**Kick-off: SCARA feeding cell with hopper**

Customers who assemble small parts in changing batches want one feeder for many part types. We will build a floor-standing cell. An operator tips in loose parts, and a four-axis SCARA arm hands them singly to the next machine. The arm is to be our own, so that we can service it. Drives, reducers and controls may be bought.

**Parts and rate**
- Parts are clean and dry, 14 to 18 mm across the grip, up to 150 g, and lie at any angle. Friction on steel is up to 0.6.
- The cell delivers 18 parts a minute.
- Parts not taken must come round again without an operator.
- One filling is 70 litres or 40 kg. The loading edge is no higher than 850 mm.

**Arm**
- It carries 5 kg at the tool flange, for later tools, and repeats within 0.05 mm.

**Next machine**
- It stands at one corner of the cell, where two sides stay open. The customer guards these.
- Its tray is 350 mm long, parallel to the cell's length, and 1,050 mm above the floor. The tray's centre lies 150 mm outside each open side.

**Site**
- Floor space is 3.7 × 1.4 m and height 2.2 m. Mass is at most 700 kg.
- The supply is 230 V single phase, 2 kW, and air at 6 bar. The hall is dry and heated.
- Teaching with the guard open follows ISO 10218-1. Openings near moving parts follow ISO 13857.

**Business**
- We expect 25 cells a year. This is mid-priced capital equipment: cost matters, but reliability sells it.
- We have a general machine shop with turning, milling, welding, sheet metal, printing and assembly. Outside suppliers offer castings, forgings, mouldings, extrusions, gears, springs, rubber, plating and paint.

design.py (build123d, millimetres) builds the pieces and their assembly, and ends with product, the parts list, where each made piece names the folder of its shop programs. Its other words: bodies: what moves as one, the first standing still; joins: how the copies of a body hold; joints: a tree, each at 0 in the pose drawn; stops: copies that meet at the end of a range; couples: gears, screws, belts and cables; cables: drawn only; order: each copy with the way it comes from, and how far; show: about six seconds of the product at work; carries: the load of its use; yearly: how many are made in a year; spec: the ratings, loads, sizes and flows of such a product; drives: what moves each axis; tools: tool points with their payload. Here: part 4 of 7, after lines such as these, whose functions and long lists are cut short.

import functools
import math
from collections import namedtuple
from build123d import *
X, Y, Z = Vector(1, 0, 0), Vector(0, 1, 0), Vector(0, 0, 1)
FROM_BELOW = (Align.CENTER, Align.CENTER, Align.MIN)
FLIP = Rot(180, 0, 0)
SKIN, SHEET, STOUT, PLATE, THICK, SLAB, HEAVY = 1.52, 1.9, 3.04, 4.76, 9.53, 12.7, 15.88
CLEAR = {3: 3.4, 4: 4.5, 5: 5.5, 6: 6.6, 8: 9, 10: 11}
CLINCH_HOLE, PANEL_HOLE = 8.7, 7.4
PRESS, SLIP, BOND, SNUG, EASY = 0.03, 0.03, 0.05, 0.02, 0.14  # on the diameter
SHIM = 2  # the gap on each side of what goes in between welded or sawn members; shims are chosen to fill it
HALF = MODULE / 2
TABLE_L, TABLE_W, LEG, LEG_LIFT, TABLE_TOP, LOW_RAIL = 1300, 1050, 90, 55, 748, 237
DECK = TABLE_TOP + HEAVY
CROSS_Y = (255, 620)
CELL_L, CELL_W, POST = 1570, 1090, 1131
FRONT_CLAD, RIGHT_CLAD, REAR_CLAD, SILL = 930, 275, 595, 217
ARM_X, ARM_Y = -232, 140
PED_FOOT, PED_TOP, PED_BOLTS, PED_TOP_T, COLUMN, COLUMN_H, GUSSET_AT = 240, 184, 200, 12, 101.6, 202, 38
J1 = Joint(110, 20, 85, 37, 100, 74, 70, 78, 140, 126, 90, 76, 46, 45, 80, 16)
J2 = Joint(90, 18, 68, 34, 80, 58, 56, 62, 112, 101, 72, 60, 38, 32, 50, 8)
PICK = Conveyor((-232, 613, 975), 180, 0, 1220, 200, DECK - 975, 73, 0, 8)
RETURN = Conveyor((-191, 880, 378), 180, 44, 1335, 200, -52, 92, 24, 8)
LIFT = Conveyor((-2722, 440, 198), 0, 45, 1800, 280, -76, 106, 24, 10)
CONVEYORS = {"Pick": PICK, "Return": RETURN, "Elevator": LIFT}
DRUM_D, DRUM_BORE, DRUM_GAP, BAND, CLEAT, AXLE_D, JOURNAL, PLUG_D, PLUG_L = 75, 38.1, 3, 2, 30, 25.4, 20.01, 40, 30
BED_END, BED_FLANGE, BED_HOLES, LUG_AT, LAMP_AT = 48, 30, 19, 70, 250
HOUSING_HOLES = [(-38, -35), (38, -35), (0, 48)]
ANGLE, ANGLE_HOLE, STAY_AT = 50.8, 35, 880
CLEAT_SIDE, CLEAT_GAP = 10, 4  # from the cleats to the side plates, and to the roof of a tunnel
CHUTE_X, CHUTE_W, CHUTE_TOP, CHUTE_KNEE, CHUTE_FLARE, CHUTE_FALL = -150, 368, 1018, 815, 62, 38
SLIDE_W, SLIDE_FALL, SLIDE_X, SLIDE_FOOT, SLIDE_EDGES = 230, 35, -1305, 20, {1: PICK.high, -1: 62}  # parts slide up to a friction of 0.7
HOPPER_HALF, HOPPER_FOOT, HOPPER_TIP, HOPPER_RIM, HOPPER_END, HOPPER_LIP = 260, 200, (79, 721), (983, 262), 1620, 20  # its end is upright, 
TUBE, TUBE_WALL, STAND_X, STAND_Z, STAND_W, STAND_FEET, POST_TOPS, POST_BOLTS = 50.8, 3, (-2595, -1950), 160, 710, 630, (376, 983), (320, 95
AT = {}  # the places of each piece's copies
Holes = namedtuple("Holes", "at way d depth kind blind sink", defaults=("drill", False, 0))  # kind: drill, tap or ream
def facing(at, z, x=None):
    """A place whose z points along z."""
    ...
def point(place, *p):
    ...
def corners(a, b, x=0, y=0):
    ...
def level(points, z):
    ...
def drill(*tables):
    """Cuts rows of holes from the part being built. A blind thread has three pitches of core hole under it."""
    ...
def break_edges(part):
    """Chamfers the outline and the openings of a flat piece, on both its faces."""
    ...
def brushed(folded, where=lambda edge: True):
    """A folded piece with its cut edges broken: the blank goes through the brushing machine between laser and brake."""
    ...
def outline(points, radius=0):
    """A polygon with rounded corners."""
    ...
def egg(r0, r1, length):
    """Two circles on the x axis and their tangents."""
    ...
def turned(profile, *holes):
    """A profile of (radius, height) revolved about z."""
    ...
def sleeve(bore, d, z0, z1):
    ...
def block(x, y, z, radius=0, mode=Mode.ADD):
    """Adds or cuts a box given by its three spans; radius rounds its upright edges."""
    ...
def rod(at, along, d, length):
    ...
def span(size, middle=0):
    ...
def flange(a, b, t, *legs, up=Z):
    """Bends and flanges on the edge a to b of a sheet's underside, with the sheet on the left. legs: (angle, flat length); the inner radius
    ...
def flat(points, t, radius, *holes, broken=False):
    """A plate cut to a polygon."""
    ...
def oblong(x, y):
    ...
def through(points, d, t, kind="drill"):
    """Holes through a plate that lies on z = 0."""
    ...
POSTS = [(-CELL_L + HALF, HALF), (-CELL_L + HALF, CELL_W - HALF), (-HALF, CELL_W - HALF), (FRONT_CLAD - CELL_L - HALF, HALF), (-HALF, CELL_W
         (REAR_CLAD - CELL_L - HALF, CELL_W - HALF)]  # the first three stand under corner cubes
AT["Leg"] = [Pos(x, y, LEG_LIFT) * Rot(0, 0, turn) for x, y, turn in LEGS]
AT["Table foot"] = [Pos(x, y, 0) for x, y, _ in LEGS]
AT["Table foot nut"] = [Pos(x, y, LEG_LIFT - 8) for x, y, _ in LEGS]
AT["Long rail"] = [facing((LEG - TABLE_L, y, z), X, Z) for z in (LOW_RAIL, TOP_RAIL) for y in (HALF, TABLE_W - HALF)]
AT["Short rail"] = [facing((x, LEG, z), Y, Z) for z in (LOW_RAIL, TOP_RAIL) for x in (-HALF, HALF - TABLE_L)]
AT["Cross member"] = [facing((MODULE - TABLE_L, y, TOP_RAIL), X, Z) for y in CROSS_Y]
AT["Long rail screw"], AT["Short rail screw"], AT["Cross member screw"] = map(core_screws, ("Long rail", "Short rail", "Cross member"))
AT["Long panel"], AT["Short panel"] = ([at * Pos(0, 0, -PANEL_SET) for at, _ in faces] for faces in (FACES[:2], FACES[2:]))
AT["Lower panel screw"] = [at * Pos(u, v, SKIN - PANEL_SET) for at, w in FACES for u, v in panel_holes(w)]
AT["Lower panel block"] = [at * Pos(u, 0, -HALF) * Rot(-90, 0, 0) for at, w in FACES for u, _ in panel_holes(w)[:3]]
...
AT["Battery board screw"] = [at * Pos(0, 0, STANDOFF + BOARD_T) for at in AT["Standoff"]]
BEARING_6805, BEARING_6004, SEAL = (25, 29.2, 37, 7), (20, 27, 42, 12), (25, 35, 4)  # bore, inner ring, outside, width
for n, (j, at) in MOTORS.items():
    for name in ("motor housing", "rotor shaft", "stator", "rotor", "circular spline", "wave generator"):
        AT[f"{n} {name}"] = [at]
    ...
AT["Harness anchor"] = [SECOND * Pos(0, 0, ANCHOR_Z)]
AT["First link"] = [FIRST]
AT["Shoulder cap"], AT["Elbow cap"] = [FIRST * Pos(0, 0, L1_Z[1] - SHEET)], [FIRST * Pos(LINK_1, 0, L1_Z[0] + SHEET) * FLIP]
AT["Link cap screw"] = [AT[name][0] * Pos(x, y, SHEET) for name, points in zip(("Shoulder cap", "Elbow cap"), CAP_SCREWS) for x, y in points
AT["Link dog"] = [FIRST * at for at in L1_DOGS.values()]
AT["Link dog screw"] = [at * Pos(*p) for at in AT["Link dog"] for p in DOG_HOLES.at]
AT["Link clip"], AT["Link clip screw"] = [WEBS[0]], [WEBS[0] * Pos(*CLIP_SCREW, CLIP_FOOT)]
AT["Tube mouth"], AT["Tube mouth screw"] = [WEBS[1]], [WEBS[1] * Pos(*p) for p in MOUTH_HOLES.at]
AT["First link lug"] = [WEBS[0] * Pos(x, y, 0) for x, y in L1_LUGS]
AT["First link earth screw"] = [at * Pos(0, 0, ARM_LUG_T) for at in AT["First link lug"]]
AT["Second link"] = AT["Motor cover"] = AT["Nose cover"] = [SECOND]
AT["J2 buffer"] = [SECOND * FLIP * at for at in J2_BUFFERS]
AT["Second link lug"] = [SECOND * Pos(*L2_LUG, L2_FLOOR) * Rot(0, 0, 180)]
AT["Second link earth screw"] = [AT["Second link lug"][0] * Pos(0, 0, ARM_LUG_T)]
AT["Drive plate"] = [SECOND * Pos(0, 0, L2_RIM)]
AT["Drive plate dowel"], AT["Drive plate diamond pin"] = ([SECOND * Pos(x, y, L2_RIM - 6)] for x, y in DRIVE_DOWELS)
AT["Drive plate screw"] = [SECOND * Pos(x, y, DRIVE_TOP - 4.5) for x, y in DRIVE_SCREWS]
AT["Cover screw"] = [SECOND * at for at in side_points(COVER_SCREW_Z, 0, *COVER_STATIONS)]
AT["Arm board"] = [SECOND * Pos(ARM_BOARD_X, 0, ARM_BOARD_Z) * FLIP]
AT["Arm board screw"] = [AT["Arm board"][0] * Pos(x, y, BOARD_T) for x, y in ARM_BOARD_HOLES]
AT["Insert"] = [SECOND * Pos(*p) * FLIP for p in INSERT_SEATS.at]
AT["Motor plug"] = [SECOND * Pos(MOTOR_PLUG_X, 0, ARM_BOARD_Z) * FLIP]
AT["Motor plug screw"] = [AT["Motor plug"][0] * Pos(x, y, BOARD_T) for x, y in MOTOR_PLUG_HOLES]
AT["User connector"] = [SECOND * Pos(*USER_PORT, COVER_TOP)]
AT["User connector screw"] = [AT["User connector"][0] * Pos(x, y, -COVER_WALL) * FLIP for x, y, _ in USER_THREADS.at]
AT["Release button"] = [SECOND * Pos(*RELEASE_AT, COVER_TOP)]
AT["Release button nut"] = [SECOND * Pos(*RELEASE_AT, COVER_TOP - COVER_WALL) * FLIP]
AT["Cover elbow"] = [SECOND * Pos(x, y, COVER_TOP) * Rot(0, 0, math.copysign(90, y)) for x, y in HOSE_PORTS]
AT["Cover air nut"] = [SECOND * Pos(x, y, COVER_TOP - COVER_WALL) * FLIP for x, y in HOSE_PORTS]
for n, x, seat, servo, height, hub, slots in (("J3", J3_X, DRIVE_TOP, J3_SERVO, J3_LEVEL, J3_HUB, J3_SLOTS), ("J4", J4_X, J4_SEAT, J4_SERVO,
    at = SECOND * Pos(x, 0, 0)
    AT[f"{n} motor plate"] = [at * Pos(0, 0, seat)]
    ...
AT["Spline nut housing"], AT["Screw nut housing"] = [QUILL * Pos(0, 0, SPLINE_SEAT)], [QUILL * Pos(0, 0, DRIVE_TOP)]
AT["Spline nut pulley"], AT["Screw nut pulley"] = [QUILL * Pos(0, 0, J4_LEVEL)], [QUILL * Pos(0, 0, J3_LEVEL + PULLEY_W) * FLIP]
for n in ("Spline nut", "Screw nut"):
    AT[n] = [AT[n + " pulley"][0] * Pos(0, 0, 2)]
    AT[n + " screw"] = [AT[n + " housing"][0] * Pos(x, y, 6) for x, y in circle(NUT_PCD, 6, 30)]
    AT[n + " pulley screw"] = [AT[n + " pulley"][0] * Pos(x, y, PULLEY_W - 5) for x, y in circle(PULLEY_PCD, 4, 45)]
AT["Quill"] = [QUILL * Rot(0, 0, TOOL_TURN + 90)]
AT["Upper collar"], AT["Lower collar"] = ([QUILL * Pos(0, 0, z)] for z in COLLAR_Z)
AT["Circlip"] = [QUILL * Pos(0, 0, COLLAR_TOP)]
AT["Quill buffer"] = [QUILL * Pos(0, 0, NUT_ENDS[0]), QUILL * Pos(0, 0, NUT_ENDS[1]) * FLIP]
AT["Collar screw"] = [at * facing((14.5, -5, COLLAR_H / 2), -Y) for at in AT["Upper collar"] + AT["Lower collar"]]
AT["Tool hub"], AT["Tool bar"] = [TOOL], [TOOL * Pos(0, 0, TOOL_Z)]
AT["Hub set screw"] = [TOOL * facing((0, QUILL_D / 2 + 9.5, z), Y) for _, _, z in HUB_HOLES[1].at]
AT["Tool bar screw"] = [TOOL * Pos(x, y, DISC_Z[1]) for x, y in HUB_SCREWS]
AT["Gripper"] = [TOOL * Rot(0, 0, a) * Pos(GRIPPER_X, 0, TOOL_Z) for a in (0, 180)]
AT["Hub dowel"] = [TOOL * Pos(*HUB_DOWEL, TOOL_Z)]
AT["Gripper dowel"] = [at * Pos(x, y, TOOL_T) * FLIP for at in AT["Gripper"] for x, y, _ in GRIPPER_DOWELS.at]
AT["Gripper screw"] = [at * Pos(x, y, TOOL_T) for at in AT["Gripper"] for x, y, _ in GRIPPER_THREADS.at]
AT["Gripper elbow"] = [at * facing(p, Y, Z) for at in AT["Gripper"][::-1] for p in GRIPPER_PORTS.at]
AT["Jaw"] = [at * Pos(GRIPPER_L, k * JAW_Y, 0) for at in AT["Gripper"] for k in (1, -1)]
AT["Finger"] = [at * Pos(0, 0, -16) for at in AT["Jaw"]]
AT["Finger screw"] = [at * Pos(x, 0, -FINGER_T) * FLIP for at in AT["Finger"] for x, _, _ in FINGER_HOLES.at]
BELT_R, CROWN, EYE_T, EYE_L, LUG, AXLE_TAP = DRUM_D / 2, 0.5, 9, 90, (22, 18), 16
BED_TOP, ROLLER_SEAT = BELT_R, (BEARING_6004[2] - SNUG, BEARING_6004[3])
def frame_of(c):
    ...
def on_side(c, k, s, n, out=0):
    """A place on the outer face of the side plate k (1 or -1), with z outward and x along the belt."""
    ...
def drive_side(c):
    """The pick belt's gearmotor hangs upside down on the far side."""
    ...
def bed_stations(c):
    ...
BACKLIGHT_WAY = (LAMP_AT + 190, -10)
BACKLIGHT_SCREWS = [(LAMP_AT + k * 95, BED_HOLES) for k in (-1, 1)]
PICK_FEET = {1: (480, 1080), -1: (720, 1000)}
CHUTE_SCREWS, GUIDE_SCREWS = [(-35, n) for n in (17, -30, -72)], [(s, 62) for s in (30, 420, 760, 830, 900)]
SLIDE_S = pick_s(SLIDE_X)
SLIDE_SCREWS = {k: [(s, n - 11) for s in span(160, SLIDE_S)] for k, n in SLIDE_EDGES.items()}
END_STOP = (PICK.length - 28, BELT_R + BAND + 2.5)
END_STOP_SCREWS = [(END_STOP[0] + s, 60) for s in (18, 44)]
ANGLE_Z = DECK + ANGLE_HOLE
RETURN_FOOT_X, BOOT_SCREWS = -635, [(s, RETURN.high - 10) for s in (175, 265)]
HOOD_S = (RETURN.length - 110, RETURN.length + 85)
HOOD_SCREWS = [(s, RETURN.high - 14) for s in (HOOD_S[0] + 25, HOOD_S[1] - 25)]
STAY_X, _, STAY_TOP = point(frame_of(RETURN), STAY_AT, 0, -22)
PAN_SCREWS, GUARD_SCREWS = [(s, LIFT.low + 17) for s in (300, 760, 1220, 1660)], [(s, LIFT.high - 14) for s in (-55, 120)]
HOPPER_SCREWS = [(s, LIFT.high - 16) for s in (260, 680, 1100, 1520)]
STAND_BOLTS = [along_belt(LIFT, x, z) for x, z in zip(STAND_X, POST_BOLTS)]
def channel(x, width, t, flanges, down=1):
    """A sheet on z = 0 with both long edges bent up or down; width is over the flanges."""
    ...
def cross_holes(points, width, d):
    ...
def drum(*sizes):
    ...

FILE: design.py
def make_wide_idler_drum(): return drum(LIFT.width, *ROLLER_SEAT)
def make_drive_drum(): return drum(PICK.width, PLUG_D, PLUG_L)
def make_wide_drive_drum(): return drum(LIFT.width, PLUG_D, PLUG_L)


def axle_profile(width):
    """One half, from the middle."""
    shoulder = width / 2 - DRUM_GAP - BEARING_6004[3]
    return [(AXLE_D / 2, 0), (AXLE_D / 2, shoulder), (JOURNAL / 2, shoulder), (JOURNAL / 2, width / 2 - 0.5), (JOURNAL / 2 - 0.5, width / 2)]


def axle(width):
    half = [*axle_profile(width)[1:], (0, width / 2)]
    return turned(half + [(r, -z) for r, z in reversed(half)], *(Holes([(0, 0, k * width / 2)], Z * -k, 8, AXLE_TAP, "tap", True) for k in (-1, 1)))


def make_idler_axle(): return axle(PICK.width)
def make_wide_idler_axle(): return axle(LIFT.width)


GEARBOX_SHAFT, GEARBOX_Z, KEY, KEY_DEPTH = 14, (20, 76), (5, 30), 3  # from the bearing housing's outer face
STUB_BEARING = DRUM_GAP + PLATE  # from the drum's end
KEY_Z = STUB_BEARING + HEAVY + sum(GEARBOX_Z) / 2


def stub_profile(driven):
    plug, end = (PLUG_D + 2 * PRESS) / 2, STUB_BEARING + BEARING_6004[3] + 2
    start = [(plug - 0.5, -PLUG_L), (plug, 1 - PLUG_L), (plug, 0), (12.5, 0), (12.5, STUB_BEARING), (JOURNAL / 2, STUB_BEARING), (JOURNAL / 2, end - 0.5), (JOURNAL / 2 - 0.5, end)]
    r, tip = GEARBOX_SHAFT / 2 - SLIP / 2, STUB_BEARING + HEAVY + GEARBOX_Z[1]
    return start + [(r, end), (r, tip - 0.5), (r - 0.5, tip)] * driven


def make_plain_stub():
    profile = stub_profile(False)
    return turned([(0, -PLUG_L), *profile, (0, profile[-1][1])])


def key_outline():
    return Plane.YZ.offset(GEARBOX_SHAFT / 2 - KEY_DEPTH) * Pos(0, KEY_Z - (KEY[1] - KEY[0]) / 2) * Rot(0, 0, 90) * egg(KEY[0] / 2, KEY[0] / 2, KEY[1] - KEY[0])


def make_drive_stub():
    """With a DIN 6885 keyway."""
    profile = stub_profile(True)
    with BuildPart() as part:
        add(turned([(0, -PLUG_L), *profile, (0, profile[-1][1])]))
        extrude(key_outline(), KEY[0], mode=Mode.SUBTRACT)
    return part.part


def make_key():
    with BuildPart() as part:
        extrude(key_outline(), KEY[0])
    return part.part


HOUSING_DRILLS, HOUSING_BORES = through(HOUSING_HOLES, CLEAR[6], HEAVY), [((0, 0), *ROLLER_SEAT), ((0, 0), 34, HEAVY)]


def housing_outline():
    return outline([(-48, -44), (48, -44), (48, -24), (10, 57), (-10, 57), (-48, -24)], 8)


def make_bearing_housing():
    """Its top face, with the bearing's seat, lies on the side plate."""
    with BuildPart() as part:
        extrude(housing_outline(), HEAVY)
        drill(*(Holes([(*p, HEAVY)], -Z, d, depth) for p, d, depth in HOUSING_BORES), HOUSING_DRILLS)
    return part.part


WORM_OFFSET, MOTOR_D, EAR_T = 30, 116, 8


def make_gearmotor():
    """Size 30 worm gearbox with its flange and a frame 56 motor; z is the output's axis, the motor lies along x."""
    z = sum(GEARBOX_Z) / 2
    worm = Axis((0, WORM_OFFSET, z), X)
    with BuildPart() as part:
        extrude(outline([(-47, -43), (47, -43), (47, -24), (20, 30), (-20, 30), (-47, -24)], 7), EAR_T)
        add(turned([(0, 0), (28, 0), (28, GEARBOX_Z[0]), (40, GEARBOX_Z[0]), (40, GEARBOX_Z[1] - 8), (34, GEARBOX_Z[1] - 5), (27.5, GEARBOX_Z[1] - 5), (27.5, GEARBOX_Z[1]), (0, GEARBOX_Z[1])]))
        block((-40, 48), (8, 57), (GEARBOX_Z[0] + 3, GEARBOX_Z[1] - 6), 6)
        r = MOTOR_D / 2
        body = [(46, 0), (46, 40), (62, 40), (62, 44), (78, r - 7), (186, r - 7), (186, r), (238, r), (252, r - 12), (252, 0)]
        revolve(Pos(0, WORM_OFFSET, z) * outline(body), worm)
        for a in range(-60, 121, 20):
            for side in (0, 180):
                if not 50 < (a + side) % 360 < 130:
                    extrude(Pos(0, WORM_OFFSET, z) * Rot(a + side, 0, 0) * outline(oblong((82, 182), (r - 9, r - 1))), 1.2, both=True)
        block((92, 170), span(76, WORM_OFFSET - 12), (z + 30, z + r + 30), 6)
        drill(Holes([(0, 0, GEARBOX_Z[0])], Z, 25.1, GEARBOX_Z[1] - GEARBOX_Z[0]), Holes([(0, 0, 0)], Z, 19.2, GEARBOX_Z[0]), through(HOUSING_HOLES[:2], CLEAR[6], EAR_T))
    return part.part


def make_hollow_shaft():
    with BuildPart() as part:
        add(sleeve(GEARBOX_SHAFT, 25, GEARBOX_Z[0] + 0.1, GEARBOX_Z[1] + 2))
        block((0, GEARBOX_SHAFT / 2 + 2.2), span(KEY[0] + 0.02), (0, GEARBOX_Z[1] + 2), mode=Mode.SUBTRACT)
    return part.part


def make_eye_bolt():
    """DIN 444 M8 x 90; the eye lies on z = 0, the shank points along x."""
    with BuildPart() as part:
        Cylinder(9, EYE_T, align=FROM_BELOW)
        rod((0, 0, EYE_T / 2), X, 8, EYE_L)
        drill(through([(0, 0)], 8.2, EYE_T))
    return part.part


EYE_LIFT = 4  # a spacer gives the take-up nut room to turn
TAKE_UP_AXIS = EYE_LIFT + EYE_T / 2


def make_take_up_lug():
    return flat(oblong(span(LUG[0]), (0, LUG[1])), PLATE, 0, through([(0, TAKE_UP_AXIS)], CLEAR[8], PLATE))


def belt_spot(c, run):
    """A place on the belt's outer face, run mm round from the top of the tail roller, with z outward."""
    r = BELT_R + BAND
    for start, turn in ((Pos(0, 0, 0), 0), (Pos(c.length, 0, 0) * Rot(0, 180, 0), 1)):
        if run < c.length:
            return start * Pos(run, 0, r)
        if run < c.length + math.pi * r:
            return start * Pos(c.length, 0, 0) * Rot(0, math.degrees((run - c.length) / r), 0) * Pos(0, 0, r)
        run -= c.length + math.pi * r


def cleat_spots(c):
    return [belt_spot(c, (k + 0.02) * 2 * (c.length + math.pi * (BELT_R + BAND)) / c.cleats) for k in range(c.cleats)]


def make_belt(c):
    """With its welded cleats, as stretched by 0.3 to 0.4%."""
    with BuildPart() as part:
        for r, mode in ((BELT_R + BAND, Mode.ADD), (BELT_R, Mode.SUBTRACT)):
            extrude(Plane.XZ * egg(r, r, c.length), c.width / 2 - 3, both=True, mode=mode)
        if c.cleats:
            with BuildPart(mode=Mode.PRIVATE) as cleat:
                extrude(Plane.XZ * outline([(-4, -1), (4, -1), (2, CLEAT), (-2, CLEAT)]), c.width / 2 - CLEAT_SIDE, both=True)
            add([at * cleat.part for at in cleat_spots(c)])
    return part.part


SIDES = (1, -1)

for n, c in CONVEYORS.items():
    at, head = frame_of(c), frame_of(c) * Pos(c.length, 0, 0)
    across = facing((0, 0, 0), Y, X)
    up = drive_side(c)
    AT[f"{n} side"] = [at * facing((0, y, 0), -Y, X) for y in (c.width / 2 + PLATE, -c.width / 2)]
    AT[f"{n} bed"] = [at * Pos(0, 0, BED_TOP - SHEET)]
    AT[f"{n} bed nut"] = [on_side(c, k, s, BED_HOLES, -PLATE - SHEET) * FLIP for k in SIDES for s in bed_stations(c)]
    AT[f"{n} bed screw"] = [on_side(c, k, s, BED_HOLES) for k in SIDES for s in bed_stations(c)]
    AT[f"{n} belt"] = [at]
    AT[f"{n} idler drum"] = AT[f"{n} idler axle"] = [at * across]
    AT[f"{n} idler inner"] = AT[f"{n} idler outer"] = [on_side(c, k, 0, 0, -STUB_BEARING - BEARING_6004[3]) for k in SIDES]
    AT[f"{n} spacer"] = [on_side(c, k, 0, 0) for k in SIDES]
    AT[f"{n} eye bolt"] = [on_side(c, k, 0, 0, EYE_LIFT) for k in SIDES]
    AT[f"{n} axle screw"] = [on_side(c, k, 0, 0, EYE_LIFT + EYE_T) for k in SIDES]
    AT[f"{n} lug"] = [on_side(c, k, LUG_AT, 0) * facing((0, 0, 0), X, Y) for k in SIDES]
    AT[f"{n} take-up nut"] = [on_side(c, k, LUG_AT, 0, TAKE_UP_AXIS) * facing((0, 0, 0), -X, Y) for k in SIDES]
    AT[f"{n} drive drum"] = [head * across]
    AT[f"{n} drive stub"] = AT[f"{n} key"] = [on_side(c, up, c.length, 0, -STUB_BEARING) * Rot(0, 0, 180)]
    AT[f"{n} plain stub"] = [on_side(c, -up, c.length, 0, -STUB_BEARING)]
    AT[f"{n} head inner"] = AT[f"{n} head outer"] = [on_side(c, k, c.length, 0) for k in SIDES]
    seats = [head * facing((0, k * (c.width / 2 + PLATE + HEAVY), 0), Y * k, X * -k * up) for k in (up, -up)]  # the housings' outer faces, the driven one first
    AT[f"{n} bearing housing"] = [seat * INWARD for seat in seats]
    AT[f"{n} gearmotor"] = AT[f"{n} hollow shaft"] = [seats[0]]
    AT[f"{n} gearmotor screw"] = [seats[0] * Pos(u, v, EAR_T) for u, v in HOUSING_HOLES[:2]]
    AT[f"{n} housing screw"] = [seats[0] * Pos(*HOUSING_HOLES[2], 0)] + [seats[1] * Pos(u, v, 0) for u, v in HOUSING_HOLES]
AT["Pick near side"], AT["Pick far side"] = ([at] for at in AT.pop("Pick side"))
AT["Backlight"] = [AT["Pick bed"][0] * Pos(LAMP_AT, 0, 0)]
AT["Side grommet"] = [on_side(PICK, -1, *BACKLIGHT_WAY)]
AT["Backlight screw"] = [on_side(PICK, k, s, n) for k in SIDES for s, n in BACKLIGHT_SCREWS]

# ---------------------------------------------------------------- brackets, guide and chutes

ANGLE_L, GUIDE_L, GUIDE = 40, 975, (38.1, 6.35)
ANGLE_HOLES = [Holes([(ANGLE_HOLE, PLATE, ANGLE_L / 2)], -Y, CLEAR[6] + 1, PLATE), Holes([(PLATE, ANGLE_HOLE, ANGLE_L / 2)], -X, CLEAR[6] + 1, PLATE)]
GUIDE_HOLES = Holes([(0, GUIDE[1] / 2, s + 45) for s, _ in GUIDE_SCREWS], -Y, CLEAR[6], GUIDE[1])


def make_angle_bracket():
    with BuildPart() as part:
        extrude(outline([(0, 0), (ANGLE, 0), (ANGLE, PLATE), (PLATE, PLATE), (PLATE, ANGLE), (0, ANGLE)]), ANGLE_L)
        drill(*ANGLE_HOLES)
    return part.part


def make_guide_rail():
    with BuildPart() as part:
        block(span(GUIDE[0]), span(GUIDE[1]), (0, GUIDE_L))
        drill(GUIDE_HOLES)
    return part.part


STAY_L = STAY_TOP - ANGLE_Z
STAY_TAP = through([(0, 0)], 6, PLATE, "tap")


def make_stay():
    """Props the return conveyor."""
    return flat(oblong(span(40), (-16, STAY_L + 16)), PLATE, 6, STAY_TAP, through([(0, STAY_L)], CLEAR[6] + 1, PLATE))


def bracket_at(c, k, x, out=0):
    """Stands on the deck against the side plate k; the conveyors on the deck run toward -x."""
    return facing((x + k * ANGLE_L / 2, c.tail[1] - k * (c.width / 2 + PLATE + out), DECK), X * -k, Y * -k)


AT["Pick bracket"] = [bracket_at(PICK, k, PICK.tail[0] - s) for k in SIDES for s in PICK_FEET[k]]
AT["Return bracket"] = [bracket_at(RETURN, k, x, out) for k in SIDES for x, out in ((RETURN_FOOT_X, 0), (STAY_X, PLATE))]
for n in ("Pick", "Return"):
    AT[f"{n} bracket screw"] = [at * facing(ANGLE_HOLES[1].at[0], X) for at in AT[f"{n} bracket"]]
    AT[f"{n} deck screw"] = [at * facing(ANGLE_HOLES[0].at[0], Y) for at in AT[f"{n} bracket"]]
AT["Stay"] = [facing((STAY_X, RETURN.tail[1] - k * (RETURN.width / 2 + PLATE), ANGLE_Z), Y * -k, X * k) for k in SIDES]
AT["Stay screw"] = [at * Pos(0, STAY_L, PLATE) for at in AT["Stay"]]
AT["Guide rail"] = [frame_of(PICK) * facing((-45, (GUIDE[1] - PICK.width) / 2, GUIDE_SCREWS[0][1]), X, -Z)]
AT["Guide screw"] = [on_side(PICK, -1, s, n, -PLATE - GUIDE[1]) * FLIP for s, n in GUIDE_SCREWS]

CHUTE_Y = PICK.tail[1] - PICK.width / 2 - PLATE - SHEET  # the near cheek's outer face
CHUTE_H, KNEE_H, CHUTE_BACK, CHUTE_FOOT, FLOOR_TOP, FLOOR_L = CHUTE_TOP - DECK, CHUTE_KNEE - DECK, 150, 30, 897, 355
CHUTE, FLOOR_CHEEKS = Pos(CHUTE_X, CHUTE_Y, DECK), (40, 110)
BEND_SET = 2 * SHEET * math.tan(math.radians(CHUTE_FLARE / 2)), 2 * SHEET * math.tan(math.radians(45 - CHUTE_FLARE / 2))
FLARE_RUN = KNEE_H * math.tan(math.radians(CHUTE_FLARE))
CHUTE_FOOT_HOLES = [(FLARE_RUN + CHUTE_FOOT / 2 + 3, y) for y in (40, CHUTE_W - 110)]


def folded_chute_front():
    """From its foot on the deck it rises as a skirt, then upright; y runs across the belt."""
    slope = KNEE_H / math.cos(math.radians(CHUTE_FLARE))
    x = FLARE_RUN + BEND_SET[1]
    with BuildPart() as part:
        extrude(outline([(x, 0), (x + CHUTE_FOOT, 0), (x + CHUTE_FOOT, CHUTE_W - 70), (x + 6, CHUTE_W - 70), (x + 6, CHUTE_W), (x, CHUTE_W)]), SHEET)
        add(flange((x, CHUTE_W, 0), (x, 0, 0), SHEET, (90 - CHUTE_FLARE, slope - sum(BEND_SET)), (CHUTE_FLARE, CHUTE_H - KNEE_H - BEND_SET[0])))
        drill(through(CHUTE_FOOT_HOLES, CLEAR[6] + 1, SHEET))
    return part.part


def make_chute_front(): return brushed(folded_chute_front())


def make_chute_cheek():
    """In the elevation, from the front wall's inside and the deck."""
    holes = [(PICK.tail[0] - s - CHUTE_X, PICK.tail[2] + n - DECK) for s, n in CHUTE_SCREWS]
    return flat([(0, CHUTE_H), (-60, CHUTE_H), (-60, 122), (-CHUTE_BACK, KNEE_H), (10, 0), (FLARE_RUN, 0), (0, KNEE_H)], SHEET, 0, through(holes, CLEAR[6], SHEET))


def make_chute_floor():
    """Trough under the belt's end, down to the return boot; its tall cheek carries the front wall on below the skirt."""
    x0, x1 = 2 * SHEET - CHUTE_BACK, -2 * SHEET
    with BuildPart() as part:
        extrude(outline(oblong((x0, x1), (0, FLOOR_L))), SHEET)
        add(flange((x0, FLOOR_L, 0), (x0, 0, 0), SHEET, (90, FLOOR_CHEEKS[0] - 2 * SHEET)))
        add(flange((x1, 0, 0), (x1, FLOOR_L, 0), SHEET, (90, FLOOR_CHEEKS[1] - 2 * SHEET)))
    return part.part


AT["Chute front"] = [CHUTE]
AT["Chute cheek"] = [CHUTE * facing((0, y, 0), -Y, X) for y in (SHEET, CHUTE_W)]
AT["Chute floor"] = [Pos(CHUTE_X, CHUTE_Y + SHEET + PLATE + 2, FLOOR_TOP) * Rot(-CHUTE_FALL, 0, 0)]
AT["Chute screw"] = [on_side(PICK, 1, s, n, SHEET) for s, n in CHUTE_SCREWS]
AT["Chute foot screw"] = [CHUTE * Pos(x, y, SHEET) for x, y in CHUTE_FOOT_HOLES]

TUNNEL = BELT_R + BAND + CLEAT + CLEAT_GAP  # a tunnel is longer than the cleats' pitch, so that one cleat always shuts it
BOOT_S, BOOT_L, BOOT_CHEEK = 135, 150, 150
BOOT = frame_of(RETURN) * facing((BOOT_S, 0, TUNNEL + 2 * SHEET), X, Z)  # its floor stands square to the belt


def make_return_boot():
    """Pocket under the deck that leads the parts on to the return belt, and the tunnel below it."""
    y, back = RETURN.width / 2 - 2 * SHEET, -2 * SHEET - 1
    cheek = [(back, 12), (BOOT_L, 12), (BOOT_L, 14), (8, BOOT_CHEEK), (back, BOOT_CHEEK)]
    with BuildPart() as part:
        add(channel((0, BOOT_L), RETURN.width, SHEET, 12, -1))
        for side in (RETURN.width / 2, SHEET - RETURN.width / 2):
            extrude(Plane.XZ.offset(-side) * outline(cheek), SHEET, dir=-Y)
        add(flange((0, y - 2, 0), (0, 2 - y, 0), SHEET, (-90, BOOT_S - SHEET)))
        drill(cross_holes([(n - TUNNEL - 2 * SHEET, s - BOOT_S) for s, n in BOOT_SCREWS], RETURN.width, CLINCH_HOLE))
    return part.part


def make_return_hood():
    """Over the head roller, where the parts tip off."""
    width = RETURN.width + 2 * (PLATE + SHEET)
    with BuildPart() as part:
        add(channel(HOOD_S, width, SHEET, 25))
        drill(cross_holes([(s, n - RETURN.high - SHEET) for s, n in HOOD_SCREWS], width, CLEAR[6] + 0.4))
    return part.part


AT["Return hood"] = [frame_of(RETURN) * Pos(0, 0, RETURN.high + SHEET)]
AT["Hood screw"] = [on_side(RETURN, k, s, n, SHEET) for k in SIDES for s, n in HOOD_SCREWS]
AT["Return boot"] = [BOOT]
AT["Boot nut"] = [on_side(RETURN, k, s, n, -PLATE - SHEET) * FLIP for k in SIDES for s, n in BOOT_SCREWS]
AT["Boot screw"] = [on_side(RETURN, k, s, n) for k in SIDES for s, n in BOOT_SCREWS]


def slide_chute(length, low, high):
    """Its foot lies on z = 0, against the inside of the pick belt's side, and the slide leans out over that; low and high are the cheeks' heights at its ends."""
    y, lean = SLIDE_W / 2 - 2 * SHEET, 90 - SLIDE_FALL
    slide = Pos(0, 0, -SHEET) * Rot(0, lean, 0) * Pos(0, 0, SHEET)
    with BuildPart() as part:
        extrude(outline(oblong((-SLIDE_FOOT, 0), (-y, y))), SHEET)
        add(flange((0, -y, 0), (0, y, 0), SHEET, (-lean, length)))
        for a, b in (((8, -y, 0), (length, -y, 0)), ((length, y, 0), (8, y, 0))):
            add(slide * flange(a, b, SHEET, (90, low - 2 * SHEET)))
        if high < low:
            extrude(slide * Plane.XZ.location * outline([(length / 2, low), (length, high), (length, low)]), SLIDE_W, both=True, mode=Mode.SUBTRACT)
        drill(through([(n - PICK.high - 1, s - SLIDE_S) for s, n in SLIDE_SCREWS[1]], CLEAR[6], SHEET))
    return part.part


def make_feed_chute(): return slide_chute(292, 120, 120)  # catches the fall from the elevator
def make_transfer_chute(): return slide_chute(332, 60, 12)  # runs in under the return belt's head


def make_end_stop():
    """Keeps the parts on the pick belt when it reverses."""
    with BuildPart() as part:
        add(channel((0, PICK.high - END_STOP[1]), PICK.width, SHEET, 56))
        drill(cross_holes([(n - END_STOP[1], END_STOP[0] - s) for s, n in END_STOP_SCREWS], PICK.width, CLEAR[6]))
    return part.part


AT["End stop"] = [frame_of(PICK) * facing((END_STOP[0], 0, END_STOP[1]), -X, Z)]
AT["End stop screw"] = [on_side(PICK, k, s, n, -PLATE - SHEET) * FLIP for k in SIDES for s, n in END_STOP_SCREWS]
AT["Feed chute"], AT["Transfer chute"] = ([frame_of(PICK) * facing((SLIDE_S, k * PICK.width / 2, n + 1), Y * -k, Z)] for k, n in SLIDE_EDGES.items())
AT["Transfer chute screw"] = [on_side(PICK, k, s, n, -PLATE - SHEET) * FLIP for k in SIDES for s, n in SLIDE_SCREWS[k]]

# ---------------------------------------------------------------- deck

VALVES_AT, REGULATOR_AT, GROMMET_AT, GROMMET_HOLE, HOSE_HOLE, DECK_EDGE = (-690, 175), (GLANDS["air"][0], 345), (-455, 150), 50, 17, 3
DUCT_HOLE_AT = (REAR_CLAD - CELL_L - DUCT_U, 982)
VALVE_SCREWS, REGULATOR_SCREWS = [(k * 55, 0) for k in (-1, 1)], [(k * 16, -26) for k in (-1, 1)]
DECK_ALONG_X = [(x, y) for y in (HALF, TABLE_W - HALF) for x in (-1150, -800, -430)]
DECK_CROSS = [(x, y) for y in CROSS_Y for x in (-860, -400)]
DECK_ALONG_Y = [(x, y) for x in (-HALF, HALF - TABLE_L) for y in (150, 930)]
DECK_WAY = [(-712, 752), (-308, 752), (-308, 675), (CHUTE_X + 4, 675), (CHUTE_X + 4, 872), (-308, 872), (-308, 1003), (-712, 1003)]  # for the return conveyor and the chute
DECK_FIXINGS = [point(at, 0, 0, 0)[:2] for name in ("Pick deck screw", "Return deck screw", "Chute foot screw") for at in AT[name]]
DECK_HOLES = [through([(ARM_X + x, ARM_Y + y) for x, y in corners(PED_BOLTS, PED_BOLTS)], 10, HEAVY, "tap"),
              through(DECK_FIXINGS + [p[:2] for p in DECK_BONDS] + [(at[0] + x, at[1] + y) for at, points in ((VALVES_AT, VALVE_SCREWS), (REGULATOR_AT, REGULATOR_SCREWS)) for x, y in points], 6, HEAVY, "tap"),
              through(DECK_ALONG_X + DECK_CROSS + DECK_ALONG_Y, CLEAR[8], HEAVY)._replace(sink=18), Holes(level(POSTS, 0), Z, CLEAR[8], HEAVY, sink=18),
              through([GLANDS["air"]], HOSE_HOLE, HEAVY)]


def make_deck():
    with BuildPart() as part:
        with BuildSketch():
            add(outline(oblong((-CELL_L - DECK_EDGE, DECK_EDGE), (-DECK_EDGE, CELL_W + DECK_EDGE)), 8))
            add(outline(DECK_WAY, 8), mode=Mode.SUBTRACT)
            with Locations(GROMMET_AT, DUCT_HOLE_AT):
                Circle(GROMMET_HOLE / 2, mode=Mode.SUBTRACT)
        extrude(amount=HEAVY)
        break_edges(part)
        drill(*DECK_HOLES)
    return part.part


def make_grommet(hole, t):
    r = hole / 2
    return turned([(r - 4, -t), (r + 0.2, -t), (r + 0.2, 0), (r + 6, 0), (r + 5, 4), (r - 4, 4)])


def make_valve_island():
    """Two valves work the grippers; the other three are spare and plugged."""
    with BuildPart() as part:
        block(span(126), span(60), (0, 8), 4)
        block(span(92), span(60), (8, 30))
        with Locations((0, 0, 30)), GridLocations(18, 0, 5, 1):
            Box(15, 72, 32, align=FROM_BELOW)
            with Locations((0, -14, 32), (0, 14, 32)):
                Cylinder(5, 14, align=FROM_BELOW)
        drill(through(VALVE_SCREWS, CLEAR[6], 8))
    return part.part


def make_regulator():
    """Filter regulator on its foot, with the knob on top and a gauge in front."""
    with BuildPart() as part:
        block(span(48), (-36, 20), (0, 3), 3)
        add(turned([(0, 3), (14, 3), (17, 12), (17, 55), (0, 55)]))
        block(span(40), span(40), (55, 92), 4)
        add(turned([(0, 92), (15, 92), (14, 122), (0, 122)]))
        rod((20, 0, 74), X, 28, 14)
        drill(through(REGULATOR_SCREWS, CLEAR[6], 3))
    return part.part


AT["Deck"] = [Pos(0, 0, TABLE_TOP)]
AT["Deck screw"] = [Pos(x, y, DECK) for x, y in DECK_ALONG_X + DECK_CROSS + DECK_ALONG_Y]
AT["Long rail nut"], AT["Cross member nut"] = ([Pos(x, y, TABLE_TOP) for x, y in points] for points in (DECK_ALONG_X, DECK_CROSS))
AT["Short rail nut"] = [Pos(x, y, TABLE_TOP) * Rot(0, 0, 90) for x, y in DECK_ALONG_Y]
AT["Grommet"] = [Pos(*p, DECK) for p in (GROMMET_AT, DUCT_HOLE_AT)]
AT["Hose grommet"] = [Pos(*GLANDS["air"], DECK)]
AT["Valve island"], AT["Regulator"] = [Pos(*VALVES_AT, DECK)], [Pos(*REGULATOR_AT, DECK)]
AT["Valve screw"] = [AT["Valve island"][0] * Pos(x, y, 8) for x, y in VALVE_SCREWS]
AT["Regulator screw"] = [AT["Regulator"][0] * Pos(x, y, 3) for x, y in REGULATOR_SCREWS]

# ---------------------------------------------------------------- hopper and stand

ELEVATOR = frame_of(LIFT)
LIFT_HALF = LIFT.width / 2 + PLATE
BACK_LEAN = math.degrees(math.atan2(HOPPER_FOOT - HOPPER_TIP[0], HOPPER_TIP[1] - LIFT.high))
BACK_WALL = ELEVATOR * Pos(HOPPER_FOOT, 0, LIFT.high) * Rot(0, -90 - BACK_LEAN, 0)  # x up the wall, z away from the parts
BACK_L, BACK_DOWN, HOPPER_BAND = math.dist(HOPPER_TIP, (HOPPER_FOOT, LIFT.high)), 28.5, 32
FLARE, HOPPER_TUNNEL, LID_START, LID_FLANGE = HOPPER_HALF - LIFT_HALF, 170, HOPPER_RIM[0] + 12, 30
LID_SCREWS = [(1033 + 328 * k, HOPPER_RIM[1] - 16) for k in range(3)]
HOPPER_STOP, PAD_AT, PAD = (760, 285), (305, 127), (45, 18)
HOPPER_WALL = FLARE + SHEET

# The hopper's mouth: x runs up the rim from the loading edge, z = 0 lies on the lips of the side walls
HOPPER_MOUTH_L, HOPPER_MOUTH_W = math.dist(HOPPER_TIP, HOPPER_RIM), 2 * HOPPER_HALF + 44
HOPPER_MOUTH = ELEVATOR * Pos(HOPPER_TIP[0], 0, HOPPER_TIP[1]) * Rot(0, math.degrees(math.acos((HOPPER_RIM[0] - HOPPER_TIP[0]) / HOPPER_MOUTH_L)), 0) * Pos(0, 0, 2 * SHEET)
FLAP_L, FLAP_OPEN, LIP_SCREW_X, LIP_SCREW_Y = 480, 177, (530, 950), HOPPER_HALF + 12
HINGE_T, HINGE_PIN_Z, HINGE_SPAN, HINGE_HOLES = 5, 10, 360, [(30, v) for v in span(50)]
HANDLE_X, HANDLE_SPAN = 25, 100

def hopper_side(k):
    """A band on the side plate's outside (z = 0, y = 0 at its top edge), a flare at 45 degrees, then the upright wall with a lip on its rim."""
    set_back, end = 1.5 * SHEET * math.tan(math.radians(22.5)), HOPPER_END + HOPPER_RIM[1]
    foot = (HOPPER_FOOT + HOPPER_BAND * math.tan(math.radians(BACK_LEAN)), LIFT.high - HOPPER_BAND)
    low, high, run = LIFT.high - 4, LIFT.high + FLARE - 2, FLARE * math.sqrt(2) - 2 * set_back  # where the flare's end starts and stops, and its width
    wall = [foot, (HOPPER_END + foot[1], foot[1]), (HOPPER_END + low, low), (HOPPER_END + high, low), (HOPPER_END + high, high + 6), (end, HOPPER_RIM[1]), HOPPER_RIM, HOPPER_TIP]
    flare = Pos(HOPPER_END, -set_back, 2 * SHEET) * Rot(45, 0, 0) * Pos(0, 0, -2 * SHEET)
    rim = Edge.make_line(*((s, n - LIFT.high, FLARE) for s, n in (HOPPER_RIM, HOPPER_TIP)))
    holes = [(HOPPER_SCREWS, CLEAR[6]), (LID_SCREWS, CLINCH_HOLE), ([(HOPPER_STOP[0] - v, HOPPER_STOP[1] - u) for u, v in STOP_BOX_SCREWS] * (k == 1), CLEAR[4])]
    with BuildPart() as part:
        extrude(outline(oblong((0, end), (-HOPPER_BAND, -set_back))), SHEET)
        add(flange((end, -set_back, 0), (0, -set_back, 0), SHEET, (45, run), (-45, HOPPER_TIP[1])))
        extrude(outline([(s, n - LIFT.high) for s, n in wall]), 2 * FLARE, both=True, mode=Mode.INTERSECT)
        extrude(flare * outline([(low, -8), (high + 1, -8), (high + 1, run), (high, run), (low, 0)]), 8, both=True, mode=Mode.SUBTRACT)
        add(flange(rim @ 0.01, rim @ 0.99, SHEET, (90, HOPPER_LIP)))
        out = Vector(HOPPER_TIP[1] - HOPPER_RIM[1], HOPPER_RIM[0] - HOPPER_TIP[0], 0).normalized()
        drill(Holes([rim @ (1 - x / HOPPER_MOUTH_L) + Z * (LIP_SCREW_Y - HOPPER_HALF) + out * (2 * SHEET) for x in LIP_SCREW_X], -out, CLINCH_HOLE, 2 * SHEET))
        drill(*(through([(s, n - LIFT.high) for s, n in points], d, HOPPER_WALL) for points, d in holes))
        if k == 1:
            mirror(about=Plane.YZ, mode=Mode.REPLACE)
    return part.part


def open_to_hand(edge):
    """All of a hopper side's edges but the short reliefs and the flare's end at the cell's wall."""
    return edge.length > 15 and not (abs(edge.center().X) > HOPPER_END and edge.bounding_box().size.Z > SHEET)


def make_hopper_near_side(): return brushed(hopper_side(-1), open_to_hand)
def make_hopper_far_side(): return brushed(hopper_side(1), open_to_hand)


def folded_hopper_back():
    """Welded across the ends of the two sides; its tongue reaches down between the side plates and runs back over the cleats as a tunnel."""
    knee, wide, narrow = FLARE / math.cos(math.radians(BACK_LEAN)), HOPPER_HALF + SHEET, LIFT.width / 2 - 1
    half = [(-BACK_DOWN, narrow), (3, narrow), (3, LIFT_HALF + 6), (knee - 1, wide), (BACK_L, wide)]
    with BuildPart() as part:
        extrude(outline(half + [(x, -y) for x, y in reversed(half)]), SHEET)
        add(flange((BACK_L, -wide, 0), (BACK_L, wide, 0), SHEET, (50, HOPPER_LIP)))
        add(flange((-BACK_DOWN, narrow, 0), (-BACK_DOWN, -narrow, 0), SHEET, (90 + BACK_LEAN, HOPPER_TUNNEL)))
    return part.part


def make_hopper_back(): return brushed(folded_hopper_back())


def make_sensor_pad():
    """Welded on the near flare, for a level sensor."""
    return flat(oblong(span(PAD[0]), span(PAD[0])), PLATE, 2, through([(0, 0)], PAD[1], PLATE))


def folded_elevator_cover():
    """Shuts the trough from the hopper's rim to the cell's wall: the head roller is 800 mm from its mouth."""
    width, end = 2 * (HOPPER_HALF + SHEET + SKIN), HOPPER_END + HOPPER_RIM[1]
    with BuildPart() as part:
        add(channel((LID_START, end - 8), width, SKIN, LID_FLANGE))
        extrude(Plane.XZ * outline([(end - 8, -6), (end - 8 - LID_FLANGE, -6 - LID_FLANGE), (end - 8, -6 - LID_FLANGE)]), width, both=True, mode=Mode.SUBTRACT)
        drill(cross_holes([(s, n - HOPPER_RIM[1] - SKIN) for s, n in LID_SCREWS], width, CLEAR[6] + 0.4))
    return part.part


def make_elevator_cover(): return brushed(folded_elevator_cover())


def hinge_screws(k):
    """On the mouth plate (1) or on the flap (-1)."""
    return [(FLAP_L + k * u, y + v) for y in span(HINGE_SPAN) for u, v in HINGE_HOLES]


def make_mouth_plate():
    """Fixed over the upper half of the hopper's mouth; the open flap lies back on it."""
    return flat(oblong((FLAP_L + 1, HOPPER_MOUTH_L + 2), span(HOPPER_MOUTH_W)), STOUT, 5, through([(x, k * LIP_SCREW_Y) for k in SIDES for x in LIP_SCREW_X], CLEAR[6], STOUT),
                through(hinge_screws(1), CLINCH_HOLE, STOUT), broken=True)


def make_hopper_flap():
    """Over the lower half, where the parts are tipped in."""
    return flat(oblong((-20, FLAP_L - 1), span(HOPPER_MOUTH_W)), STOUT, 5, through(hinge_screws(-1), CLINCH_HOLE, STOUT),
                through([(HANDLE_X, y) for y in span(HANDLE_SPAN)], CLEAR[6], STOUT), broken=True)


def make_flap_hinge_base():
    """The fixed half, with the pin and the switch; z = 0 is the plate's face, the pin lies along y."""
    with BuildPart() as part:
        block((10, 42), span(80), (0, HINGE_T))
        for y in (-40, 20.5):
            block((0, 12), (y, y + 19.5), (0, HINGE_PIN_Z))
            rod((0, y, HINGE_PIN_Z), Y, 16, 19.5)
        rod((0, -40, HINGE_PIN_Z), Y, 6, 80)
        drill(through(HINGE_HOLES, CLEAR[6], HINGE_T))
    return part.part


def make_flap_hinge_leaf():
    with BuildPart() as part:
        block((-42, -10), span(80), (0, HINGE_T))
        block((-12, 0), span(40), (0, HINGE_PIN_Z))
        rod((0, -20, HINGE_PIN_Z), Y, 16, 40)
        drill(Holes([(0, -20, HINGE_PIN_Z)], Y, 6.1, 40), through([(-u, v) for u, v in HINGE_HOLES], CLEAR[6], HINGE_T))
    return part.part


HANDLE_THREADS = Holes(level([(0, y) for y in span(HANDLE_SPAN)], 0), Z, 6, 10)


def make_flap_handle():
    """Bow handle; the open flap rests on it."""
    with BuildPart() as part:
        block(span(12), span(HANDLE_SPAN + 12), (0, 38))
        block(span(12), span(HANDLE_SPAN - 12), (0, 27), mode=Mode.SUBTRACT)
        drill(HANDLE_THREADS)
    return part.part


def folded_elevator_pan():
    """Closes the elevator's underside and its lower end."""
    y = LIFT.width / 2 - 2 * SHEET - 1  # the end wall's tongue stays clear of the two long bends
    with BuildPart() as part:
        add(channel((-70, LIFT.length - 60), LIFT.width, SHEET, 28, -1))
        block((-81, -70), (-y, y), (0, SHEET))
        add(flange((-81, y, 0), (-81, -y, 0), SHEET, (90, LIFT.high - LIFT.low - 6)))
        drill(cross_holes([(s, n - LIFT.low) for s, n in PAN_SCREWS], LIFT.width, CLINCH_HOLE))
    return part.part


def make_elevator_pan(): return brushed(folded_elevator_pan())


def folded_clean_out_cover():
    """Over the tail roller, behind the hopper."""
    width = 2 * (LIFT_HALF + SHEET)
    with BuildPart() as part:
        add(channel((-85, HOPPER_FOOT - 8), width, SHEET, 30))
        drill(cross_holes([(s, n - LIFT.high - SHEET) for s, n in GUARD_SCREWS], width, CLEAR[6]))
    return part.part


def make_clean_out_cover(): return brushed(folded_clean_out_cover())


AT["Hopper near side"] = [ELEVATOR * facing((0, -LIFT_HALF, LIFT.high), -Y, X)]
AT["Hopper far side"] = [ELEVATOR * facing((0, LIFT_HALF, LIFT.high), Y, -X)]
AT["Hopper screw"] = [on_side(LIFT, k, s, n, SHEET) for k in SIDES for s, n in HOPPER_SCREWS]
AT["Hopper back"] = [BACK_WALL]
AT["Sensor pad"] = [on_side(LIFT, -1, *PAD_AT, PAD_AT[1] - LIFT.high + SHEET / 2) * Rot(45, 0, 0) * Pos(0, 0, SHEET / 2)]
AT["Elevator cover"] = [ELEVATOR * Pos(0, 0, HOPPER_RIM[1] + SKIN)]
AT["Near cover nut"], AT["Far cover nut"] = ([on_side(LIFT, k, s, n, FLARE) * FLIP for s, n in LID_SCREWS] for k in (-1, 1))
AT["Elevator cover screw"] = [on_side(LIFT, k, s, n, HOPPER_WALL + SKIN) for k in SIDES for s, n in LID_SCREWS]
AT["Mouth plate"], AT["Hopper flap"] = [HOPPER_MOUTH], [HOPPER_MOUTH]
AT["Near lip nut"], AT["Far lip nut"] = ([HOPPER_MOUTH * Pos(x, k * LIP_SCREW_Y, -SHEET) * FLIP for x in LIP_SCREW_X] for k in (-1, 1))
AT["Mouth plate screw"] = [HOPPER_MOUTH * Pos(x, k * LIP_SCREW_Y, STOUT) for k in SIDES for x in LIP_SCREW_X]
AT["Flap hinge base"], AT["Flap hinge leaf"] = ([HOPPER_MOUTH * Pos(FLAP_L, y, STOUT) for y in span(HINGE_SPAN)] for _ in SIDES)
AT["Plate hinge nut"], AT["Flap hinge nut"] = ([HOPPER_MOUTH * Pos(x, y, 0) * FLIP for x, y in hinge_screws(k)] for k in SIDES)
AT["Plate hinge screw"], AT["Flap hinge screw"] = ([HOPPER_MOUTH * Pos(x, y, STOUT + HINGE_T) for x, y in hinge_screws(k)] for k in SIDES)
AT["Flap handle"] = [HOPPER_MOUTH * Pos(HANDLE_X, 0, STOUT)]
AT["Flap handle screw"] = [HOPPER_MOUTH * Pos(HANDLE_X, y, 0) * FLIP for y in span(HANDLE_SPAN)]
AT["Stop box"].append(on_side(LIFT, 1, *HOPPER_STOP, HOPPER_WALL) * Rot(0, 0, 90))
AT["Stop box knob"] = [at * Pos(0, 0, STOP_BOX[1]) for at in AT["Stop box"]]
AT["Stop box screw"] = [at * Pos(u, v, -t) * FLIP for at, t in zip(AT["Stop box"], (SKIN, SHEET)) for u, v in STOP_BOX_SCREWS]
AT["Elevator pan"] = [ELEVATOR * Pos(0, 0, LIFT.low)]
AT["Pan nut"] = [on_side(LIFT, k, s, n, -PLATE - SHEET) * FLIP for k in SIDES for s, n in PAN_SCREWS]
AT["Pan screw"] = [on_side(LIFT, k, s, n) for k in SIDES for s, n in PAN_SCREWS]
AT["Clean-out cover"] = [ELEVATOR * Pos(0, 0, LIFT.high + SHEET)]
AT["Clean-out screw"] = [on_side(LIFT, k, s, n, SHEET) for k in SIDES for s, n in GUARD_SCREWS]

STAND_Y, STAND_TOP, TIE_Z = [LIFT.tail[1] + k * (LIFT_HALF + SHIM + TUBE / 2) for k in SIDES], STAND_Z + TUBE / 2, TABLE_TOP - 25
TIE_END, SLEEVE_D, SLEEVE_HOLE, POST_SLEEVE_WALL, FOOT_SLEEVE_WALL = -CELL_L + 60, 22.225, 22.5, 4.76, 2.5


def tube_holes(d, *stations):
    """Seats of the sleeves, countersunk for a weld that is dressed flush."""
    return [Holes([(0, k * TUBE / 2, s) for s in stations], Y * -k, d, TUBE_WALL, sink=d + 4) for k in (-1, 1)]


TUBES = {
    "Stand cross tube": (STAND_W, tube_holes(SLEEVE_HOLE, *span(STAND_FEET, STAND_W / 2))),
    "Stand long tube": (STAND_X[1] - STAND_X[0] - TUBE, []),
    "Short stand post": (POST_TOPS[0] - STAND_TOP, tube_holes(SLEEVE_HOLE, POST_BOLTS[0] - STAND_TOP)),
    "Tall stand post": (POST_TOPS[1] - STAND_TOP, tube_holes(SLEEVE_HOLE, POST_BOLTS[1] - STAND_TOP, TIE_Z - STAND_TOP)),
}


def stand_tube(name):
    return square_tube(TUBE, TUBE_WALL, TUBES[name][0], *TUBES[name][1])


def make_stand_cross_tube(): return stand_tube("Stand cross tube")
def make_stand_long_tube(): return stand_tube("Stand long tube")
def make_short_stand_post(): return stand_tube("Short stand post")
def make_tall_stand_post(): return stand_tube("Tall stand post")


def make_post_sleeve():
    """Welded through a post, so that its bolt does not crush it; the bolt floats 2.3 mm each way in it, under a heavy washer."""
    return sleeve(SLEEVE_D - 2 * POST_SLEEVE_WALL, SLEEVE_D, 0, TUBE)


def make_foot_sleeve():
    """Welded through a cross tube, between a foot's two nuts."""
    return sleeve(SLEEVE_D - 2 * FOOT_SLEEVE_WALL, SLEEVE_D, 0, TUBE)


def make_tube_cap():
    with BuildPart() as part:
        block(span(TUBE), span(TUBE), (0, STOUT), 2 * TUBE_WALL)
    return part.part


def folded_tie():
    """Angle strap from a tall post to the deck's underside; it keeps the elevator over its chute and is taken off for transport."""
    length = TIE_END + 20 - STAND_X[1] + 25
    with BuildPart() as part:
        extrude(outline(oblong((-25, length - 25), (-20, TABLE_TOP - TIE_Z - 2 * STOUT))), STOUT)
        add(flange((length - 25, TABLE_TOP - TIE_Z - 2 * STOUT, 0), (-25, TABLE_TOP - TIE_Z - 2 * STOUT, 0), STOUT, (90, 34)))
        drill(through([(0, 0)], CLEAR[8] + 1, STOUT), Holes([(TIE_END - STAND_X[1], TABLE_TOP - TIE_Z, 24)], -Y, CLEAR[6] + 1, STOUT))
    return part.part


def make_tie(): return brushed(folded_tie())


AT["Stand cross tube"] = [facing((x, LIFT.tail[1] - STAND_W / 2, STAND_Z), Y, -X) for x in STAND_X]
AT["Stand long tube"] = [facing((STAND_X[0] + TUBE / 2, y, STAND_Z), X, Y) for y in STAND_Y]
AT["Short stand post"], AT["Tall stand post"] = ([Pos(x, y, STAND_TOP) for y in STAND_Y] for x in STAND_X)
AT["Tube cap"] = [Pos(x, y, z) for x, z in zip(STAND_X, POST_TOPS) for y in STAND_Y] + [at * end for at in AT["Stand cross tube"] for end in (FLIP, Pos(0, 0, STAND_W))]
AT["Post sleeve"] = [facing((x, y - TUBE / 2, z), Y) for x, z in (*zip(STAND_X, POST_BOLTS), (STAND_X[1], TIE_Z)) for y in STAND_Y]
AT["Stand foot"] = [Pos(x, y, 0) for x in STAND_X for y in span(STAND_FEET, LIFT.tail[1])]
AT["Foot sleeve"] = [at * Pos(0, 0, STAND_Z - TUBE / 2) for at in AT["Stand foot"]]
AT["Stand foot nut"] = [at * Pos(0, 0, STAND_Z - TUBE / 2 - 8) for at in AT["Stand foot"]]
AT["Stand lock nut"] = [at * Pos(0, 0, STAND_TOP) for at in AT["Stand foot"]]
AT["Stand shim"] = [on_side(LIFT, k, s, n) * Rot(0, 0, k * LIFT.slope) for k in SIDES for s, n in STAND_BOLTS]
AT["Stand washer"] = [on_side(LIFT, k, s, n, SHIM + TUBE) for k in SIDES for s, n in STAND_BOLTS]
AT["Stand bolt"] = [at * Pos(0, 0, EYE_LIFT) for at in AT["Stand washer"]]
AT["Stand weld nut"] = [on_side(LIFT, k, s, n, -PLATE) * FLIP for k in SIDES for s, n in STAND_BOLTS]
AT["Tie"] = [facing((STAND_X[1], STAND_Y[1] - TUBE / 2, TIE_Z), -Y, X)]
AT["Tie bolt"] = [AT["Tie"][0] * Pos(0, 0, STOUT)]
AT["Tie washer"], AT["Tie nut"] = ([AT["Tie"][0] * Pos(0, 0, -TUBE - z) * FLIP] for z in (0, EYE_LIFT))
AT["Tie screw"] = [AT["Tie"][0] * facing((TIE_END - STAND_X[1], TABLE_TOP - TIE_Z - STOUT, 24), -Y)]
DECK_HOLES[1].at.append((*point(AT["Tie screw"][0], 0, 0, 0)[:2], HEAVY))


# ---------------------------------------------------------------- parts list

PROFILE, AL, AL_SHEET, CAST = "aluminium 6063-T6", "aluminium 6061-T6", "aluminium 5052-H32", "aluminium A356"
STEEL, DC01, INOX, SHAFT = "mild steel S235", "steel DC01", "stainless steel 304", "steel C45"
ANODISED, BRUSHED, ZINC, BLUE, NAVY, SLATE, WHITE = "anodised aluminium", "brushed stainless steel", "zinc steel", "#0d2a7c paint", "#0a1745 paint", "#4a6a9a paint", "#ececee paint"
J1_MOTOR, J2_MOTOR = "frameless servo motor 76 x 45, 230 V 400 W, 1.27 N m", "frameless servo motor 60 x 32, 230 V 200 W, 0.64 N m"
J1_GEAR, J2_GEAR = (f"hollow strain wave reducer size {size}, {j.ratio}:1, with crossed-roller bearing" for size, j in ((25, J1), (20, J2)))
J3_MOTOR = "servo motor 230 V 400 W, 1.27 N m at 3000 rpm, with absolute encoder and brake"
J4_MOTOR = "servo motor 230 V 100 W with absolute encoder, brake and planetary gearhead, 1.15 N m at its shaft"
ENCODER = "hollow absolute encoder, 17 bit, 5 V, with 3 V battery backup"
BALL_SCREW, BALL_SPLINE = "ball screw spline shaft 20, lead 40 in two starts, with rotary nut in its bearing", "rotary ball spline nut 20 in its bearing"
GRIPPER = "pneumatic gripper cylinder with parallel jaws, bore 16, 6 bar, with spring hold"
PICK_DRIVE, INCLINE_DRIVE = "geared motor 230 V 90 W with encoder, worm size 30, 25:1", "geared motor 230 V 180 W, worm size 30, 50:1"
CAMERA, PENDANT = "smart camera 2 MP, C-mount, 24 V 6 W", "teach pendant 24 V with emergency stop, three-position enabling switches and mode key, two channels each"
MAINS, STOP = "enclosed main switch 230 V 25 A, two poles, lockable", "emergency stop button in its box, two channels, 24 V"
SWITCH_HINGE = "hinge 80 x 84 with a force-opened safety switch in its knuckle, 24 V"


def made(material, finish, *places):
    return places, {"material": material, "finish": finish}


def bought(what, *places, **more):
    return places, {"bought": what, **more}


PIECES = {  # each piece, and the rows of AT that its copies take if they bear other names
    "Leg": made(PROFILE, ANODISED),
    "Long rail": made(PROFILE, ANODISED),
    "Short rail": made(PROFILE, ANODISED),
    "Cross member": made(PROFILE, ANODISED),
    "Post": made(PROFILE, ANODISED),
    "Bay rail": made(PROFILE, ANODISED),
    "Mullion": made(PROFILE, ANODISED),
    "Front roof rail": made(PROFILE, ANODISED),
    "Rear roof rail": made(PROFILE, ANODISED),
    "Side roof rail": made(PROFILE, ANODISED),
    "Wide roof beam": made(PROFILE, ANODISED),
    "Camera beam": made(PROFILE, ANODISED),
    "Camera stub": made(PROFILE, ANODISED),
    "Deck": made(AL_SHEET, ANODISED),
    "Long panel": made(INOX, BRUSHED),
    "Short panel": made(INOX, BRUSHED),
    "Front panel": made(INOX, BRUSHED),
    "Right panel": made(INOX, BRUSHED),
    "End panel": made(INOX, BRUSHED),
    "Infill plate": made(INOX, BRUSHED),
    "Near infill plate": made(INOX, BRUSHED),
    "Rear panel": made(INOX, BRUSHED),
    "Sill panel": made(INOX, BRUSHED),
    "Roof sheet": made(INOX, BRUSHED),
    "Floor sheet": made(AL_SHEET, "aluminium"),
    "Window": made("PC", "clear"),
    "Camera plate": made(AL_SHEET, ANODISED),
    "Pendant holder": made(DC01, "black paint"),
